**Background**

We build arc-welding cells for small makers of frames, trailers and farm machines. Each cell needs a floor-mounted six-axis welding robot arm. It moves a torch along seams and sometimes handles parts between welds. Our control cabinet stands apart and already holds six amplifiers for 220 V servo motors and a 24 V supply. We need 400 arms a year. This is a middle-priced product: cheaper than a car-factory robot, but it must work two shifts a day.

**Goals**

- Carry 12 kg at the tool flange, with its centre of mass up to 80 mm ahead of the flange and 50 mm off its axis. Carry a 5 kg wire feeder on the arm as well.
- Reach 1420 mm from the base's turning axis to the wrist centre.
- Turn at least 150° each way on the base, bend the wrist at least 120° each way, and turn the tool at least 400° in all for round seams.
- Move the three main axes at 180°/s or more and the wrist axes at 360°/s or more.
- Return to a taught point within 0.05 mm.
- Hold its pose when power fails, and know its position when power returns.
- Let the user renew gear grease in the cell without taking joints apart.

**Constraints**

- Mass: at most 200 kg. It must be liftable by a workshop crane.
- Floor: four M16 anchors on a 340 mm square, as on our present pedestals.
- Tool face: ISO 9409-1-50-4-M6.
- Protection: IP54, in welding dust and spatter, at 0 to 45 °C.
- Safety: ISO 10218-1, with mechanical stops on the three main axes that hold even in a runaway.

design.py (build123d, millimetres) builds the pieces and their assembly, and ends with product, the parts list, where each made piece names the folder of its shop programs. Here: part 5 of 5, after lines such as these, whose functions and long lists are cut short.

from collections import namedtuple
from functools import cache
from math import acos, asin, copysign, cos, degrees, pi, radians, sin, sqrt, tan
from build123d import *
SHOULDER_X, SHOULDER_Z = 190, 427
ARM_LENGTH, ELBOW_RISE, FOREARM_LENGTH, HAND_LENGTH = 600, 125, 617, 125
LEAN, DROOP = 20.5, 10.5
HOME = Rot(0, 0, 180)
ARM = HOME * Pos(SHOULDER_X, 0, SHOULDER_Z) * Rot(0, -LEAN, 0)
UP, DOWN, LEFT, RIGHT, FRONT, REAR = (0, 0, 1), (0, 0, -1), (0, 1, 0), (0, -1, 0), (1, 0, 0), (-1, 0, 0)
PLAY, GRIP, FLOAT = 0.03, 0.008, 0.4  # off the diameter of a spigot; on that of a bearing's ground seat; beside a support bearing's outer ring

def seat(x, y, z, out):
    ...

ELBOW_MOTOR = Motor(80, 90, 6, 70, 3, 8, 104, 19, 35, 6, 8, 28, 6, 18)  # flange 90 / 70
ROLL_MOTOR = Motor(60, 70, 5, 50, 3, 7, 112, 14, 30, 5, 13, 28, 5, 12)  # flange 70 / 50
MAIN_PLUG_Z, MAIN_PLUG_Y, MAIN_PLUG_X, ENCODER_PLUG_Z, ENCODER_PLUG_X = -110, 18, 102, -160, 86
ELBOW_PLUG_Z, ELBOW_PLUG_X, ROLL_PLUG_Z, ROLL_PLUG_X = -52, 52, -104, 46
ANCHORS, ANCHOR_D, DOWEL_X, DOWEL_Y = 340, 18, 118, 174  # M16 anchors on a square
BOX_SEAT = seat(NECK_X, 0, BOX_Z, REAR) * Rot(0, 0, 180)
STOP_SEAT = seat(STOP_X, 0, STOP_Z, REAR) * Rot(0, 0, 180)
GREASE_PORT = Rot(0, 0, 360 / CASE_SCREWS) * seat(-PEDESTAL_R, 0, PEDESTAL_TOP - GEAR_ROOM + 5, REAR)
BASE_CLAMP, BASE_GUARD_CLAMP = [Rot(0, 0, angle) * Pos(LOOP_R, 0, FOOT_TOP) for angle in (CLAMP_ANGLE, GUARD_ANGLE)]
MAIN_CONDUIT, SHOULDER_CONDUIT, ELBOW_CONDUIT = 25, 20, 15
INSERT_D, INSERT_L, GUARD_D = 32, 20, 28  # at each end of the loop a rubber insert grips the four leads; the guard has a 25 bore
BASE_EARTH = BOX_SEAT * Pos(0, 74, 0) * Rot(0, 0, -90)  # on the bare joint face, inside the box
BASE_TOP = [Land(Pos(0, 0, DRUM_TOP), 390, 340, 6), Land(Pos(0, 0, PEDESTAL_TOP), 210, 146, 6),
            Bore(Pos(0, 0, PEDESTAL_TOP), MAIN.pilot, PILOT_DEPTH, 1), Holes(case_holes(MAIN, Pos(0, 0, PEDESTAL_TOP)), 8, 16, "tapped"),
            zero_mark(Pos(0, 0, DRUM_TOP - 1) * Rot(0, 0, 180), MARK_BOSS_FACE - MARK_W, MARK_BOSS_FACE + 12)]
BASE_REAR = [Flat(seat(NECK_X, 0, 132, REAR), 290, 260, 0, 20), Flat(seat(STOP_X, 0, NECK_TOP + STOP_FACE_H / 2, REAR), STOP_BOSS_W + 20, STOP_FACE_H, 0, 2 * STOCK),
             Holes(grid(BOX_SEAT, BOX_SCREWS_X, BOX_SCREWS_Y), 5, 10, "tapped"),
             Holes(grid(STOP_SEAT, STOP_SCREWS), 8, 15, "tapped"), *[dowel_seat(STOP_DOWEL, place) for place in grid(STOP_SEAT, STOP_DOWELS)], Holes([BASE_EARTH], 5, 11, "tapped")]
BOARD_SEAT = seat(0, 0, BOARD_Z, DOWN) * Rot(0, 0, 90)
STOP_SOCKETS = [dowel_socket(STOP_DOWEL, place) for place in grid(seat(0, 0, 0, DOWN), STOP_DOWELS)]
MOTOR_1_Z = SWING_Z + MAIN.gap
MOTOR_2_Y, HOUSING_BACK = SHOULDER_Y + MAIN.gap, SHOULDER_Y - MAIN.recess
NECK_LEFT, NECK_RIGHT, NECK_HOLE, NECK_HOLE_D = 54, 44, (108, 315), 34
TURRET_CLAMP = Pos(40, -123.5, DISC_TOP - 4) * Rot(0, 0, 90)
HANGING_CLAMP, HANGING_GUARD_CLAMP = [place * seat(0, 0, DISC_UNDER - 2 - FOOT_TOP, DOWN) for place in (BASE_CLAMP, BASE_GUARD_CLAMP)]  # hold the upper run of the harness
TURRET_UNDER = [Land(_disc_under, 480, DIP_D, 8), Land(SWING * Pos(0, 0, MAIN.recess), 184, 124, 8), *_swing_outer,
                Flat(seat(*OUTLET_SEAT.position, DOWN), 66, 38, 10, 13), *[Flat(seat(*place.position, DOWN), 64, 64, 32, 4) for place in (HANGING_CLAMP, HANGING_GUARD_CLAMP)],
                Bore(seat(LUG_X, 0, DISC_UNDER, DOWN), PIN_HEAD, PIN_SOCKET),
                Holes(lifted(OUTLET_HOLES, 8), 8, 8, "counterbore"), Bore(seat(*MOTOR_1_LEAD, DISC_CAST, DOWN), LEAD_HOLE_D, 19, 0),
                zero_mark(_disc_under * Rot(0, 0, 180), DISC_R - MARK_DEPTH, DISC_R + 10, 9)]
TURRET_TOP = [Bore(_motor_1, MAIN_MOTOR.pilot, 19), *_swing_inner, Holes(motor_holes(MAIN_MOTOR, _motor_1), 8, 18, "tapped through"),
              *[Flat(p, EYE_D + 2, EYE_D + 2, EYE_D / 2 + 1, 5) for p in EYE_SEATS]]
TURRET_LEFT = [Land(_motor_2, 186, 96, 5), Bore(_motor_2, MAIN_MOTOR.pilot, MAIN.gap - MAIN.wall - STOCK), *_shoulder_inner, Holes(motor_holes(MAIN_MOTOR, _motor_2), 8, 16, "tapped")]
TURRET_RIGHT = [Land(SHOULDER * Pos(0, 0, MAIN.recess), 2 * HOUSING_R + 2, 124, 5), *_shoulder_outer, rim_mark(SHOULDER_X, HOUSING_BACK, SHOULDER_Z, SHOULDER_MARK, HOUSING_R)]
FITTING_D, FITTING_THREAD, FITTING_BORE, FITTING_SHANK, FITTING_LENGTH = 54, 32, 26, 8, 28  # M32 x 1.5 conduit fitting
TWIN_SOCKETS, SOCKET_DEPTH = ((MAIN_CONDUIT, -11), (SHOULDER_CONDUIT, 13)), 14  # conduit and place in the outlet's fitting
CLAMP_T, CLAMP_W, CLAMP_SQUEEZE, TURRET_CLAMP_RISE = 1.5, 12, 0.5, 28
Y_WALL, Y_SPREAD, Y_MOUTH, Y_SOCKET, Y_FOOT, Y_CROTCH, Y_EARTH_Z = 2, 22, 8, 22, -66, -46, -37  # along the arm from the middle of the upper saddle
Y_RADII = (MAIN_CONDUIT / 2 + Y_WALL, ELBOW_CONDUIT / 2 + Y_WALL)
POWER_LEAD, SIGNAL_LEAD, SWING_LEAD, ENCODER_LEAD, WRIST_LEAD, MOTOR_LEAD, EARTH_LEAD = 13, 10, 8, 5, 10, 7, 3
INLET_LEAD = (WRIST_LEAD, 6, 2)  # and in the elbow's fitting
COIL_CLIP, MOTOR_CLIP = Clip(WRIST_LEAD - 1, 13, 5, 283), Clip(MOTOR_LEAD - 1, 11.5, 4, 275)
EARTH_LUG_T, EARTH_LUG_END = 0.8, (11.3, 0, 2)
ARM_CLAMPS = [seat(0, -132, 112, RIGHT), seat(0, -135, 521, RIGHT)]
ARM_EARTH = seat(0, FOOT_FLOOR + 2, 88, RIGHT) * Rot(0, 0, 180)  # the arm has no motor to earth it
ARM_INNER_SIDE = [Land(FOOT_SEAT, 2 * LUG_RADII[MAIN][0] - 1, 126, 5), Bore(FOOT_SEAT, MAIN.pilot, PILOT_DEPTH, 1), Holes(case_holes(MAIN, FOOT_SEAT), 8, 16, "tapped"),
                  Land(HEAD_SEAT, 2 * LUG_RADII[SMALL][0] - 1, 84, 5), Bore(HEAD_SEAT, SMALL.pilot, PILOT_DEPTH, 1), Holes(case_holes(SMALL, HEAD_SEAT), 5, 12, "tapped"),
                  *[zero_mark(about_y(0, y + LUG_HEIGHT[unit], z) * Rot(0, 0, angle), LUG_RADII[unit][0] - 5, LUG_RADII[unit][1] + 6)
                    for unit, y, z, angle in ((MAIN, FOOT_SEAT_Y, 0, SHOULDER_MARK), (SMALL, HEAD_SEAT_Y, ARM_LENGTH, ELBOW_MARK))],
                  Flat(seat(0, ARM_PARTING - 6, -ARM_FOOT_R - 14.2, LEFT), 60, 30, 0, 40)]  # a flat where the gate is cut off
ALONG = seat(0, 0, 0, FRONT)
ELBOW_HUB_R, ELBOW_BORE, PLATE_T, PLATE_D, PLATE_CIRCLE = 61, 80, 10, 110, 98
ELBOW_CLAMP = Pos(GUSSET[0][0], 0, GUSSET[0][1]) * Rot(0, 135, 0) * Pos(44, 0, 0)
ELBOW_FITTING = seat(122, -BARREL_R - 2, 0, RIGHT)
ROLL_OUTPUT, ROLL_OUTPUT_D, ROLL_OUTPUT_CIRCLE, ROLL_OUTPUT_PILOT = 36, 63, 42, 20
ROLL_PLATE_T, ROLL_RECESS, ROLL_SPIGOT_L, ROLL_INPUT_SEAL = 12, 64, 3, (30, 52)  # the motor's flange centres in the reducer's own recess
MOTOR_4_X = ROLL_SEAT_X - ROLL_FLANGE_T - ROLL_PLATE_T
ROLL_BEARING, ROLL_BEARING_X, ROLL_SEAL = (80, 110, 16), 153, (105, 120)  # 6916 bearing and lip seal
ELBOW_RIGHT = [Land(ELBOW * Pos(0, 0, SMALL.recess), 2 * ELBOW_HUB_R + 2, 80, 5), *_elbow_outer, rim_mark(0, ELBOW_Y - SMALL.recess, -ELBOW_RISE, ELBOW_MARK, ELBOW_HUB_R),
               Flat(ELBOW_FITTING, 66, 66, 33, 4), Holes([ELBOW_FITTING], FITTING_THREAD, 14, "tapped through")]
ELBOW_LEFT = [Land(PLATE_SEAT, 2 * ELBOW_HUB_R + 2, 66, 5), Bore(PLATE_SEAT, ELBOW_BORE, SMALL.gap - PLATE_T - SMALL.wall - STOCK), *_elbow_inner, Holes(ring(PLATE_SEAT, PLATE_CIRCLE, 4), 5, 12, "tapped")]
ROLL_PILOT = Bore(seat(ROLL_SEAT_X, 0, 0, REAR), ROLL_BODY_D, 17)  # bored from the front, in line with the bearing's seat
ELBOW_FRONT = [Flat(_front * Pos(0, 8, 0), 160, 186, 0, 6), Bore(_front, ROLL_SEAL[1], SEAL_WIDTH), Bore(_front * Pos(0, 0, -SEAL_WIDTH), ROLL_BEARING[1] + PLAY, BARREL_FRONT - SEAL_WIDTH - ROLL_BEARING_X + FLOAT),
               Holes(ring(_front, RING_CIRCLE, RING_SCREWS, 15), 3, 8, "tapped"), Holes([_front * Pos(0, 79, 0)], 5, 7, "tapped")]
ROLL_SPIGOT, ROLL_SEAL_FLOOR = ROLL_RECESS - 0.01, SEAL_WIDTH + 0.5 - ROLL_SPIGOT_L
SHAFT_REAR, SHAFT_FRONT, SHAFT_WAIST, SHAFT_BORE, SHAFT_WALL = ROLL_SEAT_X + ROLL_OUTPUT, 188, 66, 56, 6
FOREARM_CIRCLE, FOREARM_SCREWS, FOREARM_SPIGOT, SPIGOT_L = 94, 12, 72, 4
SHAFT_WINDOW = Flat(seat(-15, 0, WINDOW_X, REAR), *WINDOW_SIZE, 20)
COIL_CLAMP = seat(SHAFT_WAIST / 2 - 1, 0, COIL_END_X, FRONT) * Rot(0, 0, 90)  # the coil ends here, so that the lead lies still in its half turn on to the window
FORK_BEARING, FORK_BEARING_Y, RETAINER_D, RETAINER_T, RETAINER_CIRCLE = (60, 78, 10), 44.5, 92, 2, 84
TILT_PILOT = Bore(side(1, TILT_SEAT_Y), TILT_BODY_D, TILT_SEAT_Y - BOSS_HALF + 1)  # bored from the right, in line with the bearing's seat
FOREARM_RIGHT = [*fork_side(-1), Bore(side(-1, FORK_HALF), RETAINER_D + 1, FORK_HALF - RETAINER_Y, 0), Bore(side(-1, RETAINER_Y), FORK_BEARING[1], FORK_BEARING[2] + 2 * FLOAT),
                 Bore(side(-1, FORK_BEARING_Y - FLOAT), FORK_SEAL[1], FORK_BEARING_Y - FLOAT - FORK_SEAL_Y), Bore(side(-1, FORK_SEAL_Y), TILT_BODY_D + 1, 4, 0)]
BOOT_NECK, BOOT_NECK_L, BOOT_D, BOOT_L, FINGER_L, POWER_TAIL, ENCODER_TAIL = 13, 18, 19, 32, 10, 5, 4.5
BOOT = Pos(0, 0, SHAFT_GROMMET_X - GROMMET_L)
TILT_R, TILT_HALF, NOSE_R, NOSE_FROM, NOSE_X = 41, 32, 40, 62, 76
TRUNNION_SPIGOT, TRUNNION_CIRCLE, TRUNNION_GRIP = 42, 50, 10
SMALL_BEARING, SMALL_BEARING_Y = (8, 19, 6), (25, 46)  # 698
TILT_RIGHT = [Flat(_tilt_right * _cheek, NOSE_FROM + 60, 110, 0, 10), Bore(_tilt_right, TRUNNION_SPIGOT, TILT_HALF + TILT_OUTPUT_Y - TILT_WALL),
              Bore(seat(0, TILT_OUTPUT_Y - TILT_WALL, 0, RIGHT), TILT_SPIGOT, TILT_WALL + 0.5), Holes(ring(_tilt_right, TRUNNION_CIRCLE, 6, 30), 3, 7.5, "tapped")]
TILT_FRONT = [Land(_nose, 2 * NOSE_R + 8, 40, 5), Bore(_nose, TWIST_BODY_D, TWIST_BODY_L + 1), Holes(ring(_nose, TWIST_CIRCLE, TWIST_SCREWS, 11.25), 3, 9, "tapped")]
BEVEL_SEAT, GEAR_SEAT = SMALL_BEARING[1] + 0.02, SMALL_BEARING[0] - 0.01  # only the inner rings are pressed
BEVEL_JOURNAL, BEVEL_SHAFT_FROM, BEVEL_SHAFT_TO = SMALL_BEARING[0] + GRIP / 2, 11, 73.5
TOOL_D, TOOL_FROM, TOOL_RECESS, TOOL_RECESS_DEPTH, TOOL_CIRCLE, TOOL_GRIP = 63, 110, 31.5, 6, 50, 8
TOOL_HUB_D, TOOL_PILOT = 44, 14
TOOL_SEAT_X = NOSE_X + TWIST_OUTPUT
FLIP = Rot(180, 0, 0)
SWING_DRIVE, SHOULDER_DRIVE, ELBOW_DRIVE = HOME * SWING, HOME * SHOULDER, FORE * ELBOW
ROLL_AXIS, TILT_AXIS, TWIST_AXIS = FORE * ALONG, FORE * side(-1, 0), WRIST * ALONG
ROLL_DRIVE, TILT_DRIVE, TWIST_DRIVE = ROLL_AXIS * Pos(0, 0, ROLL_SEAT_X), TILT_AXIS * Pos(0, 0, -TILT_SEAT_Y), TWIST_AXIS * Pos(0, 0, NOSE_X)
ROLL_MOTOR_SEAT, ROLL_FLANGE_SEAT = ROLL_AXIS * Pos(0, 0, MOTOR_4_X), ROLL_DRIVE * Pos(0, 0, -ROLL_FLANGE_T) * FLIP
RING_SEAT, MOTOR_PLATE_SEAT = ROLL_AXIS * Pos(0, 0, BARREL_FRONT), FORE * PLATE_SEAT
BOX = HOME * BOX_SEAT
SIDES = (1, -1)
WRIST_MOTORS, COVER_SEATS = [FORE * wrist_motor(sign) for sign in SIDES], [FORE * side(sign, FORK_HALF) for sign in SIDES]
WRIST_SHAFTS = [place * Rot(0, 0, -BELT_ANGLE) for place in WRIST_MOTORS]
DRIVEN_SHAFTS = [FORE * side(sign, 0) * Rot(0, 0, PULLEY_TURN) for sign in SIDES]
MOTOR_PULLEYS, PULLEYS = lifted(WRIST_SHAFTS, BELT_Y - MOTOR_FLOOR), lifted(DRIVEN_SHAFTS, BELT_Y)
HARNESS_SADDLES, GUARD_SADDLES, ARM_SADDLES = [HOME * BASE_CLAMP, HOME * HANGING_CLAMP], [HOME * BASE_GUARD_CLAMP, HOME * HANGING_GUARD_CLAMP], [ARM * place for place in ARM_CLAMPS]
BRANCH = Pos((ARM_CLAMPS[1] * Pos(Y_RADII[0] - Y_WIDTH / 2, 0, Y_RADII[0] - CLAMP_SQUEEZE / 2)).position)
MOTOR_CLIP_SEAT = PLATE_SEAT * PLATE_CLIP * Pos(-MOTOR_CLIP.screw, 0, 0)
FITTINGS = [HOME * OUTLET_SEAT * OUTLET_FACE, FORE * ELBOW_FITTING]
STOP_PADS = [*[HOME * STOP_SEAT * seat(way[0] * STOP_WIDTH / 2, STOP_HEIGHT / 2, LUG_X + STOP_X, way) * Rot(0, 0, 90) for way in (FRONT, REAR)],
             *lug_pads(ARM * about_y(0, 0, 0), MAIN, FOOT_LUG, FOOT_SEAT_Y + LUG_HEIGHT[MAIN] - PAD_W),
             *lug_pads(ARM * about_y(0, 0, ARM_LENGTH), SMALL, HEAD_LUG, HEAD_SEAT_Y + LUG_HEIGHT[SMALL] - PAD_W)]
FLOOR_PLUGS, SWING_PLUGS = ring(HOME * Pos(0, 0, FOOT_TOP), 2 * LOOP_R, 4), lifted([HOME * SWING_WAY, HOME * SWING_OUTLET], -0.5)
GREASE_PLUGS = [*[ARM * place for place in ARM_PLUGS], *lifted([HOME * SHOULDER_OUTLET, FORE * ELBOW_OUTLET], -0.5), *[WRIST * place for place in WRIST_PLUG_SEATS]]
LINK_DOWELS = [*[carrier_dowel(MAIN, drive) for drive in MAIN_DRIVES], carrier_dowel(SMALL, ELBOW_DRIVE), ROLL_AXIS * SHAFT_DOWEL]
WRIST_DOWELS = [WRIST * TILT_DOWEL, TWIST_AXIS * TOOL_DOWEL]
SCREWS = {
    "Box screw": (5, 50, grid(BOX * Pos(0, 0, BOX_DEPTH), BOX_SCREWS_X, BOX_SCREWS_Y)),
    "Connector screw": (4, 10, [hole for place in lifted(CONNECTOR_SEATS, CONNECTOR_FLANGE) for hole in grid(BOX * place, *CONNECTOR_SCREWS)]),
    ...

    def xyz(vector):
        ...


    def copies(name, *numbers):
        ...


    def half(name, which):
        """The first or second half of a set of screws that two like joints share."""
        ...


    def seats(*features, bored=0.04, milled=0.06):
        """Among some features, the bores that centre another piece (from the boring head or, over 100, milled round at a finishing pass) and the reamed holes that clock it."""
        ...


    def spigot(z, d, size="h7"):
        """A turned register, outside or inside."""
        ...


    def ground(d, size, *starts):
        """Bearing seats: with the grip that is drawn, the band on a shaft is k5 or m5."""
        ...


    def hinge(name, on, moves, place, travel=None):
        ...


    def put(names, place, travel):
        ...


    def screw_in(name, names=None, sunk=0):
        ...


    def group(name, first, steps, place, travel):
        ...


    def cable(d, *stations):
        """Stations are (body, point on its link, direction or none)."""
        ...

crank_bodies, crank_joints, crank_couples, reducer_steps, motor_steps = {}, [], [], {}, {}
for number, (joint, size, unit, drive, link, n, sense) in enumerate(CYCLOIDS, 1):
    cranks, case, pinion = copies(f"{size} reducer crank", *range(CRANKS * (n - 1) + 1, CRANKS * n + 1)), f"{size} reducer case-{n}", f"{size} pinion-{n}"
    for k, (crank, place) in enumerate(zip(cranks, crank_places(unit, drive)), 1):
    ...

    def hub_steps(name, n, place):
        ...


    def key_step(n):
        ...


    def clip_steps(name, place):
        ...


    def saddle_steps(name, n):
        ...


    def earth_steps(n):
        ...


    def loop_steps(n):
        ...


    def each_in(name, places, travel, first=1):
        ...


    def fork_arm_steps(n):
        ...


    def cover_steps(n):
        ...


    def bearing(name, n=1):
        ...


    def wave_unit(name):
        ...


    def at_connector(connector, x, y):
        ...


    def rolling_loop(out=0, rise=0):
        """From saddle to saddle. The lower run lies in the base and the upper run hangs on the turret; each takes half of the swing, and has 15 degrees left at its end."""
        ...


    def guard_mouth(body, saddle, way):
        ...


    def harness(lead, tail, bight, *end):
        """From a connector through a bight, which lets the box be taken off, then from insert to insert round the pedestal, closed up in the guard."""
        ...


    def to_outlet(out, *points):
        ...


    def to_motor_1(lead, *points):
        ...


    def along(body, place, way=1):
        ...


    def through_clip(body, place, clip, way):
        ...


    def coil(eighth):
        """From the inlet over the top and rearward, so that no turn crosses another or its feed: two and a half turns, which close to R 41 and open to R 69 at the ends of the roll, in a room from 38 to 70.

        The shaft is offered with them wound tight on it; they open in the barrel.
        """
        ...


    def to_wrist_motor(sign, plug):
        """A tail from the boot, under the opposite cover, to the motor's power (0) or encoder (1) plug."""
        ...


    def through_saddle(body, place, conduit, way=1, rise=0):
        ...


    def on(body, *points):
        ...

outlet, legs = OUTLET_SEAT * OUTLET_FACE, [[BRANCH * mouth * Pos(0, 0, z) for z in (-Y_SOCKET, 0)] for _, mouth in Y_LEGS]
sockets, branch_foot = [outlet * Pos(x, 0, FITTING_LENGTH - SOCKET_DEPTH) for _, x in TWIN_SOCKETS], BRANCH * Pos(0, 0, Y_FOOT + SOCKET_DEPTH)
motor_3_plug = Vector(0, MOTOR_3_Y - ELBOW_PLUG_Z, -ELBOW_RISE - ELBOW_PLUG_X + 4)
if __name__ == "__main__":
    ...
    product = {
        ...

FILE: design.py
        "joints": [  # the ranges are the controller's; on axes 1 to 3 the buffers meet 2 to 4 degrees beyond them
            hinge("swing", "base", "turret", SWING_DRIVE * FLIP, [-170, 170]),
            hinge("shoulder", "turret", "upper arm", SHOULDER_DRIVE * FLIP, [LEAN - 85, LEAN + 150]),
            hinge("elbow", "upper arm", "elbow", ELBOW_DRIVE * FLIP, [-95 - (90 + LEAN + DROOP), 170 - (90 + LEAN + DROOP)]),
            hinge("roll", "elbow", "forearm", ROLL_DRIVE, [-195, 195]),
            hinge("tilt", "forearm", "wrist", TILT_AXIS * FLIP, [-135, 135]),
            hinge("twist", "wrist", "hand", TWIST_DRIVE, [-360, 360]),
            *crank_joints,
            hinge("roll rotor", "elbow", "roll rotor", ROLL_DRIVE),
            hinge("tilt input", "forearm", "tilt input", DRIVEN_SHAFTS[0]),
            hinge("tilt rotor", "forearm", "tilt rotor", WRIST_SHAFTS[0]),
            hinge("twist input", "wrist", "twist input", TWIST_DRIVE),
            hinge("bevel shaft", "wrist", "bevel shaft", DRIVEN_SHAFTS[1]),
            hinge("twist rotor", "forearm", "twist rotor", WRIST_SHAFTS[1]),
        ],
        "couples": [
            *crank_couples,
            {"follows": "roll rotor", "drive": "roll", "ratio": -50, "between": ["Roll wave generator-1", "Roll reducer flexspline-1"], "unit": True},
            {"follows": "tilt input", "drive": "tilt", "ratio": -80, "between": ["Tilt wave generator-1", "Tilt reducer flexspline-1"], "unit": True},
            {"follows": "tilt rotor", "drive": "tilt input", "between": ["Motor pulley-1", "Pulley-1"], "belt": "Belt-1"},
            {"follows": "twist input", "drive": "twist", "ratio": -50, "between": ["Twist wave generator-1", "Twist reducer flexspline-1"], "unit": True},
            {"follows": "bevel shaft", "drive": "twist input", "ratio": -1, "between": ["Mitre gear-1", "Mitre gear-2"]},
            {"follows": "twist rotor", "drive": "bevel shaft", "between": ["Motor pulley-2", "Pulley-2"], "belt": "Belt-2"},
        ],

        "drives": [
            {"joint": "swing", "by": ["Main motor stator-1", "Main motor rotor-1"], "rated": 650, "peak": 1900, "speed": 220, "brake": True},
            {"joint": "shoulder", "by": ["Main motor stator-2", "Main motor rotor-2"], "rated": 650, "peak": 1900, "speed": 230, "brake": True},
            {"joint": "elbow", "by": ["Elbow motor stator-1", "Elbow motor rotor-1"], "rated": 215, "peak": 610, "speed": 260, "brake": True},
            {"joint": "roll", "by": ["Roll motor stator-1", "Roll motor rotor-1"], "rated": 39, "peak": 98, "speed": 440, "brake": True},
            {"joint": "tilt", "by": ["Wrist motor stator-1", "Wrist motor rotor-1"], "rated": 29, "peak": 74, "speed": 440, "brake": True},
            {"joint": "twist", "by": ["Wrist motor stator-2", "Wrist motor rotor-2"], "rated": 16, "peak": 34, "speed": 700, "brake": True, "with": "tilt"},
        ],
        "tools": [{"on": "Tool flange-1", "at": xyz((TWIST_AXIS * Pos(0, 0, HAND_LENGTH)).position), "payload_kg": 12}],
        # Rails, all from the cabinet (left out) through the two connectors. Its breakers and amplifiers guard the leads and motors against shorts and overload,
        # and its stop circuit cuts the amplifiers and drops the brakes:
        #   Power connector: 310 V link, one amplifier an axis, 3 phases and earth: 10 A (30 A peak, on two contacts a phase) to motors 1 and 2, 4.8 A (15 A) to motor 3,
        #     2.8 A (9 A) to motor 4, 1.4 A (4.5 A) to motors 5 and 6; 24 V 3.3 A, one output a brake
        #   Signal connector: 5 V 0.6 A and one RS-485 pair an encoder; 3.4 V 0.5 mA from the battery board keeps their turn counts
        #   Earth: base and upper arm have their own screws, the arm's on a 1.5 core of its own from the power connector's earth terminal; turret, elbow and forearm are bonded by the frames of their motors
        # Cores are fine-stranded ETFE robot wire, 1.7, 1.4, 1.1 and 0.8 across for 1.5, 0.75, 0.34 and 0.14 mm2; each encoder's are screened from the signal connector to the shell of its own plug.
        #   Power lead: 5 x 1.5, 8 x 0.75, 18 x 0.34, 12.6 over its sheath; signal lead: 30 x 0.14, 9.8. The sheaths end in the outlet's fitting, and the loose cores fill a fifth of the conduit.
        #   Wrist lead: 12 x 0.34 and 12 x 0.14, 9.9, parted into two power and two encoder tails; motor 4's lead: half of that, 7.
        #   Leads are threaded with their crimp contacts on, which then click into the plugs' bodies.
        # The power, brake and encoder cores of motors 2 to 4 are drawn as one lead to one plug, and leads end where they enter a conduit, in which they run on
        "cables": [
            harness(0, at_connector(0, -8, 0), [(-165, 39, 115), (-132, -41, 137), (-126, -87, 116), (-126, -98, 73), (-132, -74, 38), (-141, 20, 30)],
                    *to_outlet(-5.5, (-128, 31, 233), (-120, -47, 229), (-94, -111, 241), (-61, -131, 273))),  # power to motors 2 to 6
            harness(1, at_connector(1, -8, 0), [(-159, -86, 121), (-130, -112, 92), (-129, -106, 51), (-150, -62, 29), (-158, 15, 34)],
                    *to_outlet(7, (-140, 39, 236), (-129, -45, 240), (-100, -123, 245), (-63, -143, 269))),  # encoders 2 to 6
            harness(2, at_connector(0, 10, 0), [(-155, 38, 135), (-107, -25, 145), (-98, -73, 106), (-114, -64, 52), (-129, 5, 30)],
                    *to_motor_1(0, (-117, 47, 227), (-115, 16, 237)), ("turret", (8 - MAIN_PLUG_X, MAIN_PLUG_Y, MOTOR_1_Z - MAIN_PLUG_Z - 13), UP)),  # motor 1
            harness(3, at_connector(1, 10, 0), [(-163, -58, 138), (-134, -83, 112), (-142, -82, 57), (-158, -19, 44), (-145, 42, 46)],
                    *to_motor_1(1, (-121, 47, 221), (-119, 17, 228)), ("turret", (-116, 0, 450), UP), ("turret", (-ENCODER_PLUG_X, 0, MOTOR_1_Z - ENCODER_PLUG_Z), FRONT)),  # encoder 1
            cable(GUARD_D, guard_mouth("base", BASE_GUARD_CLAMP, 1), *rolling_loop(), guard_mouth("turret", HANGING_GUARD_CLAMP, -1)),  # the guard hose of the loop, wire-reinforced polyurethane, which carries the leads and takes the rubbing
            cable(4, ("base", (BOX_SEAT * BOARD_SEAT * Pos(0, -14, 8)).position, FRONT), *on("base", (-189, -24, 104), (-189, -50, 91)), ("base", at_connector(1, -26, 0), REAR)),  # battery to the signal connector
            cable(EARTH_LEAD, ("base", at_connector(0, 30, 0), FRONT), *on("base", (-168, 56, 130), (-161, 31, 126), (-186, 5, 137)), ("base", (BASE_EARTH * Pos(EARTH_LUG_END)).position, UP)),  # earth of the base
            cable(EARTH_LEAD, along("upper arm", ARM_EARTH * seat(*EARTH_LUG_END, FRONT)), *on("upper arm", (-23, -131, 93), (-31, -140, 130)), ("upper arm", (-24, -150, 320), UP),
                  *on("upper arm", (-37, -148, 463), (-31, -149, 480)), along("upper arm", BRANCH * seat(-Y_RADII[0] + 1, 0, Y_EARTH_Z, FRONT)), along("upper arm", branch_foot, -1)),  # of the upper arm, out of the Y-piece's bore
            cable(MAIN_CONDUIT, *[along("turret", sockets[0] * Pos(0, 0, z)) for z in (0, SOCKET_DEPTH)], *on("turret", (42, -151, 309), (136, -195, 333)), *on("upper arm", (-35, -199, -47), (2, -179, 2)),
                  *through_saddle("upper arm", ARM_CLAMPS[0], MAIN_CONDUIT), ("upper arm", (-4, -150, 320), UP), along("upper arm", branch_foot)),  # conduit up the arm
            cable(MAIN_CONDUIT, *[along("upper arm", place) for place in legs[0]], ("upper arm", (-17, -169, 601), (1, -24, 44)), ("elbow", (-12, -216, -53), (50, -37, 78)), ("elbow", (47, -221, -3), (87, 28, 41)),
                  ("elbow", (103, -179, 9), (58, 81, -10)), *[along("elbow", ELBOW_FITTING * Pos(0, 0, FITTING_LENGTH - z), -1) for z in (0, SOCKET_DEPTH)]),  # on to the elbow
            cable(SHOULDER_CONDUIT, along("turret", sockets[1]), *through_saddle("turret", TURRET_CLAMP, SHOULDER_CONDUIT, -1, TURRET_CLAMP_RISE), ("turret", (90, -107, 307), (75, 65, 9)),
                  ("turret", (115, -40, 315), (-13, 99, 9)), ("turret", (NECK_HOLE[0], 60, NECK_HOLE[1]), LEFT), *on("turret", (101, 101, 321), (86, 150, 355)), ("turret", (SHOULDER_X - MAIN_PLUG_X, MOTOR_2_Y - MAIN_PLUG_Z, SHOULDER_Z - MAIN_PLUG_Y - 9), (0.25, 0.1, 1))),  # motor 2
            cable(ELBOW_CONDUIT, *[along("upper arm", place) for place in legs[1]], *on("upper arm", (30, -163, 576), (72, -164, 598)), *on("elbow", (104, -143, -74), (128, -101, -83)),
                  *through_saddle("elbow", ELBOW_CLAMP, ELBOW_CONDUIT), *on("elbow", (94, 53, -127), (49, 92, -161)), ("elbow", motor_3_plug + Vector(10, 0, 0), (-1, 0.2, -0.05))),  # motors 3 and 4
            cable(MOTOR_LEAD, ("elbow", motor_3_plug + Vector(-10, 0, 0), REAR), *on("elbow", (-42, 99, -177), (-57, 71, -167)), *through_clip("elbow", MOTOR_CLIP_SEAT, MOTOR_CLIP, -1),
                  *on("elbow", (-62, 51, -107), (-49, 17, -82), (-29, 14, -57), (-27, 26, -33), (-42, 37, -15)),
                  ("elbow", (MOTOR_4_X + ROLL_PLUG_Z + 12, ROLL_PLUG_X - 8, -2), (-5, 0, 1))),  # on from there behind the housing to motor 4, outside the coil's room
            cable(WRIST_LEAD, *[along("elbow", ELBOW_FITTING * Pos(*INLET_LEAD[1:], z), -1) for z in (FITTING_LENGTH - SOCKET_DEPTH, -FITTING_SHANK)], *on("elbow", (128, -55, 9), (126, -22, 45)),
                  *[coil(eighth) for eighth in range(2, 17)], *on("forearm", (105, -35, 34), (104, -5, 44), (102, 27, 33)), *through_clip("forearm", ALONG * COIL_CLAMP, COIL_CLIP, 1),
                  ("forearm", (90, 34, -43), (-34, -45, -83)), ("forearm", (80, 4, -62), (-15, -99, -7)), ("forearm", (81, -30, -49), (21, -67, 71)), ("forearm", (92, -40, -21), (48, 9, 87)),
                  ("forearm", (114, -23, 4), (71, 62, 33)), ("forearm", (135, -6, 4), (82, 52, -24)),
                  *[along("forearm", ALONG * BOOT * Pos(0, 0, z)) for z in (0, BOOT_NECK_L)]),  # through the roll shaft
            *[to_wrist_motor(sign, plug) for sign in SIDES for plug in (0, 1)],  # motors 5 and 6
        ],
        "order": [
            {"put": ["Base-1"]},
            put(copies("Stop dowel", 1, 2), HOME * STOP_SEAT, 25), put("Stop block-1", HOME * STOP_SEAT, 30), screw_in("Stop block screw"), *each_in("Base stop pad", STOP_PADS[:2], 5), put(copies("Floor plug", 1, 2, 3, 4), HOME, 15),
            put("Grease nipple-1", HOME, 35), put("Hose tail-1", HOME * GREASE_PORT, 15), {"put": ["Grease hose-1"], "in_place": "threaded"}, {"put": copies("Hose clip", 1, 2), "along": "Grease hose-1"},
            *earth_steps(1), *loop_steps(1), put("Felt strip-1", HOME, 10),
            *reducer_steps["swing"],
            *group("turret", ["Turret-1"], [
                put("Main pinion seal-1", HOME, 170), put("Main pinion seal-2", SHOULDER_DRIVE * FLIP, 90), *each_in("Link dowel", LINK_DOWELS[:2], 15), put("Stop pin-1", HOME * FLIP, 45),
                *each_in("Swing grease plug", SWING_PLUGS, 15), put("Grease plug-5", GREASE_PLUGS[4], 15), put(copies("Eye seat", 1, 2), HOME, 20), screw_in("Eye screw"),
                put("Cable outlet-1", HOME, 20), screw_in("Outlet screw"), screw_in("Bracket screw"), put("Twin fitting-1", FITTINGS[0], 12),
                put("Main carrier O-ring-1", SWING_DRIVE, 15), put("Main carrier O-ring-2", SHOULDER_DRIVE, 15), put("Swing lead grommet-1", HOME, 20),
                *loop_steps(2), *saddle_steps("Turret saddle-1", 5)], HOME, 60),
            screw_in("Main carrier screw", half("Main carrier screw", 1)), *motor_steps["swing"], screw_in("Main motor screw", half("Main motor screw", 1)),
            *group("upper arm", ["Upper arm-1"], [*reducer_steps["shoulder"], *reducer_steps["elbow"], put(copies("Grease plug", 1, 2, 3, 4), SHOULDER_DRIVE, 15), *each_in("Arm stop pad", STOP_PADS[2:], 5),
                                                   *earth_steps(2), *saddle_steps("Main saddle-1", 3), {"put": ["Conduit branch-1"], "path": [xyz(Plane(ARM).z_dir * 30), xyz(Plane(ARM_SADDLES[1]).z_dir * 70)]},
                                                   *saddle_steps("Twin saddle-1", 4)], SHOULDER_DRIVE, 60),
            screw_in("Main carrier screw", half("Main carrier screw", 2)), *motor_steps["shoulder"], screw_in("Main motor screw", half("Main motor screw", 2)),
            *group("elbow", ["Elbow housing-1"], [put("Elbow pinion seal-1", MOTOR_PLATE_SEAT, 80), put("Elbow carrier O-ring-1", ELBOW_DRIVE, 20), put("Link dowel-3", ELBOW_DRIVE, 15), put("Grease plug-6", GREASE_PLUGS[5], 15),
                                                   *group("inlet", ["Conduit fitting-1"], [put("Inlet grommet-1", FITTINGS[1] * FLIP, 20)], FITTINGS[1], 15), *saddle_steps("Elbow saddle-1", 6)], MOTOR_PLATE_SEAT, 60),
            put("Carrier ring-1", MOTOR_PLATE_SEAT, 70), screw_in("Elbow carrier screw"), put("Elbow motor plate-1", MOTOR_PLATE_SEAT, 15), screw_in("Elbow plate screw"), *motor_steps["elbow"], screw_in("Elbow motor screw"),
            *clip_steps("Motor", MOTOR_PLATE_SEAT),
            *group("roll reducer", wave_unit("Roll")[:2], [put("Roll O-ring-1", ROLL_DRIVE, 40)], ROLL_FLANGE_SEAT, 110),
            *group("roll motor", ["Roll motor flange-1"], [put("Roll input seal-1", ROLL_DRIVE, 15), put(["Roll motor stator-1", "Roll motor rotor-1"], ROLL_FLANGE_SEAT, 40), screw_in("Roll motor screw"),
                                                           put("Roll wave generator-1", ROLL_DRIVE, 35), screw_in("Generator screw")], ROLL_FLANGE_SEAT, 80), screw_in("Roll case screw", sunk=ROLL_MOTOR.length),
            *group("roll shaft", ["Roll shaft-1"], [put(bearing("Roll"), ROLL_FLANGE_SEAT, 90), put("Link dowel-4", ROLL_AXIS, 15), put("Window liner-1", ROLL_AXIS * SHAFT_WINDOW.at, 25),
                                                    *clip_steps("Coil", ROLL_AXIS * COIL_CLAMP)], ROLL_AXIS, 110), screw_in("Roll shaft screw"),
            *group("boot", ["Wrist lead grommet-1"], [put("Breakout boot-1", ROLL_AXIS, 25)], ROLL_AXIS, 40), put("Roll seal-1", ROLL_AXIS, 20), put("Front ring-1", ROLL_AXIS, 15), screw_in("Ring screw"),
            *group("wrist", ["Forearm-1"], [
                put("Fork seal-1", TILT_AXIS, 35), *group("tilt housing", ["Tilt housing-1"], [put("Wrist dowel-1", WRIST_DOWELS[0], 15), *each_in("Grease plug", GREASE_PLUGS[6:], 15, 7)], ROLL_AXIS, 110),
                *group("tilt reducer", wave_unit("Tilt"), [put(["Tilt O-ring-1", "Tilt output O-ring-1"], TILT_DRIVE, 30), *hub_steps("Pulley-1", 3, PULLEYS[0])], COVER_SEATS[0], 55), screw_in("Tilt case screw"),
                put("Tilt washer-1", TILT_AXIS, 85), screw_in("Tilt output screw"),
                *group("trunnion", ["Trunnion-1"], [
                    put(bearing("Fork"), TILT_AXIS, 20), *group("bevel shaft", ["Bevel shaft-1"], [put(bearing("Bevel", 2), TILT_AXIS * FLIP, 45), put("Bevel spacer-1", TILT_AXIS * FLIP, 40)], TILT_AXIS, 55),
                    put(bearing("Bevel", 1), TILT_AXIS * FLIP, 25), put("Bevel shim-1", TILT_AXIS * FLIP, 18), key_step(1), *hub_steps("Mitre gear-1", 5, TILT_AXIS * FLIP), put("Bevel seal-1", TILT_AXIS, 25),
                    key_step(2), *hub_steps("Pulley-2", 4, PULLEYS[1])], TILT_AXIS, 60),
                screw_in("Trunnion screw"), put("Bearing retainer-1", TILT_AXIS, 25), screw_in("Retainer screw"),
                *group("twist reducer", wave_unit("Twist"), [put("Twist O-ring-1", TWIST_AXIS * FLIP, 70), *hub_steps("Mitre gear-2", 6, TWIST_AXIS * FLIP)], TWIST_AXIS, 75), screw_in("Twist case screw"),
                *group("tool flange", ["Tool flange-1"], [put("Wrist dowel-2", WRIST_DOWELS[1], 10)], TWIST_AXIS, 15), screw_in("Tool flange screw"),
                *fork_arm_steps(1), *fork_arm_steps(2)], ROLL_AXIS, 20),
            *[{"put": [name], "path": [xyz(Plane(place).z_dir * 25), xyz(Plane(place).x_dir * 50)]} for name, place in zip(copies("Forearm screw"), SCREWS["Forearm screw"][2])],
            *cover_steps(1), *cover_steps(2), put("Box gasket-1", BOX, 10),
            *group("connector box", ["Connector box-1"], [put("Battery board-1", BOX * BOARD_SEAT, 35), screw_in("Board screw"), put(["Power connector-1", "Signal connector-1", "Vent plug-1"], BOX, 30),
                                                          screw_in("Connector screw")], BOX, 20),
            screw_in("Box screw"),
        ],
        "show": [
            {"move": {"swing": -45, "shoulder": 50, "elbow": -35, "tilt": 55}, "seconds": 1.4},
            {"move": {"swing": 35, "shoulder": 58, "elbow": -48, "roll": 40, "tilt": 65, "twist": -120}, "seconds": 2, "steady": True},
            {"move": {"swing": 130, "shoulder": 25, "elbow": -55, "roll": -110, "tilt": -75, "twist": 260}, "seconds": 1.5},
            {"move": {"swing": 0, "shoulder": 0, "elbow": 0, "roll": 0, "tilt": 0, "twist": 0}, "seconds": 1.4},
        ],
        "tolerances": {name: {"general": "ISO 2768-mK", "features": features} for name, features in {
            "Base": seats(*BASE_TOP, *BASE_REAR), "Stop block": seats(*STOP_SOCKETS), "Turret": seats(*TURRET_UNDER, *TURRET_TOP, *TURRET_LEFT, *TURRET_RIGHT), "Upper arm": seats(*ARM_INNER_SIDE, milled=0.1),
            "Elbow housing": seats(*ELBOW_RIGHT, *ELBOW_LEFT, ROLL_PILOT, *ELBOW_FRONT), "Tilt housing": seats(*TILT_RIGHT, *TILT_FRONT),
            "Forearm": seats(TILT_PILOT, *FOREARM_RIGHT, bored=0.05) + [{"at": [SHAFT_FRONT - SPIGOT_L / 2, 0, 0], "d": FOREARM_SPIGOT - PLAY, "size": "h7", "position": 0.1, "ra": 1.6}],
            "Roll shaft": spigot(SHAFT_FRONT - SPIGOT_L / 2, FOREARM_SPIGOT, "H7") + spigot(SHAFT_REAR + 3, ROLL_OUTPUT_PILOT, "H7") + ground(ROLL_BEARING[0] + GRIP, "js5", ROLL_BEARING_X),
            "Bevel shaft": ground(BEVEL_JOURNAL, "js5", SMALL_BEARING_Y[0]) + ground(GEAR_SEAT, "h6", BEVEL_SHAFT_FROM, BEVEL_SHAFT_TO - 5),
            "Elbow motor plate": spigot(-2, ELBOW_BORE - PLAY) + spigot(PLATE_T - 2, ELBOW_MOTOR.pilot, "H7"),
            "Roll motor flange": spigot(-1, ROLL_SPIGOT) + spigot(ROLL_PLATE_T - 2, ROLL_MOTOR.pilot, "H7"),
            "Tool flange": spigot(HAND_LENGTH - TOOL_RECESS_DEPTH / 2, TOOL_RECESS, "H7") + spigot(TOOL_SEAT_X + 2, TOOL_PILOT, "H7"),
            "Trunnion": spigot(TILT_HALF - 3, TRUNNION_SPIGOT - PLAY) + ground(FORK_BEARING[0] + GRIP, "js5", FORK_BEARING_Y) + ground(BEVEL_SEAT, "H6", *SMALL_BEARING_Y)}.items()},
        "stands": False,
        "mounted": ["Base-1"],
        # IP54 is the body's rating; the wrist has a lip seal, an O-ring or a gasket at every joint
        "spec": {"grams": 180000, "ip": 54, "celsius": [0, 45], "mates": [["Tool flange-1", f"PCD {TOOL_CIRCLE}"], ["Base-1", f"holes {ANCHORS}"]]},
    }
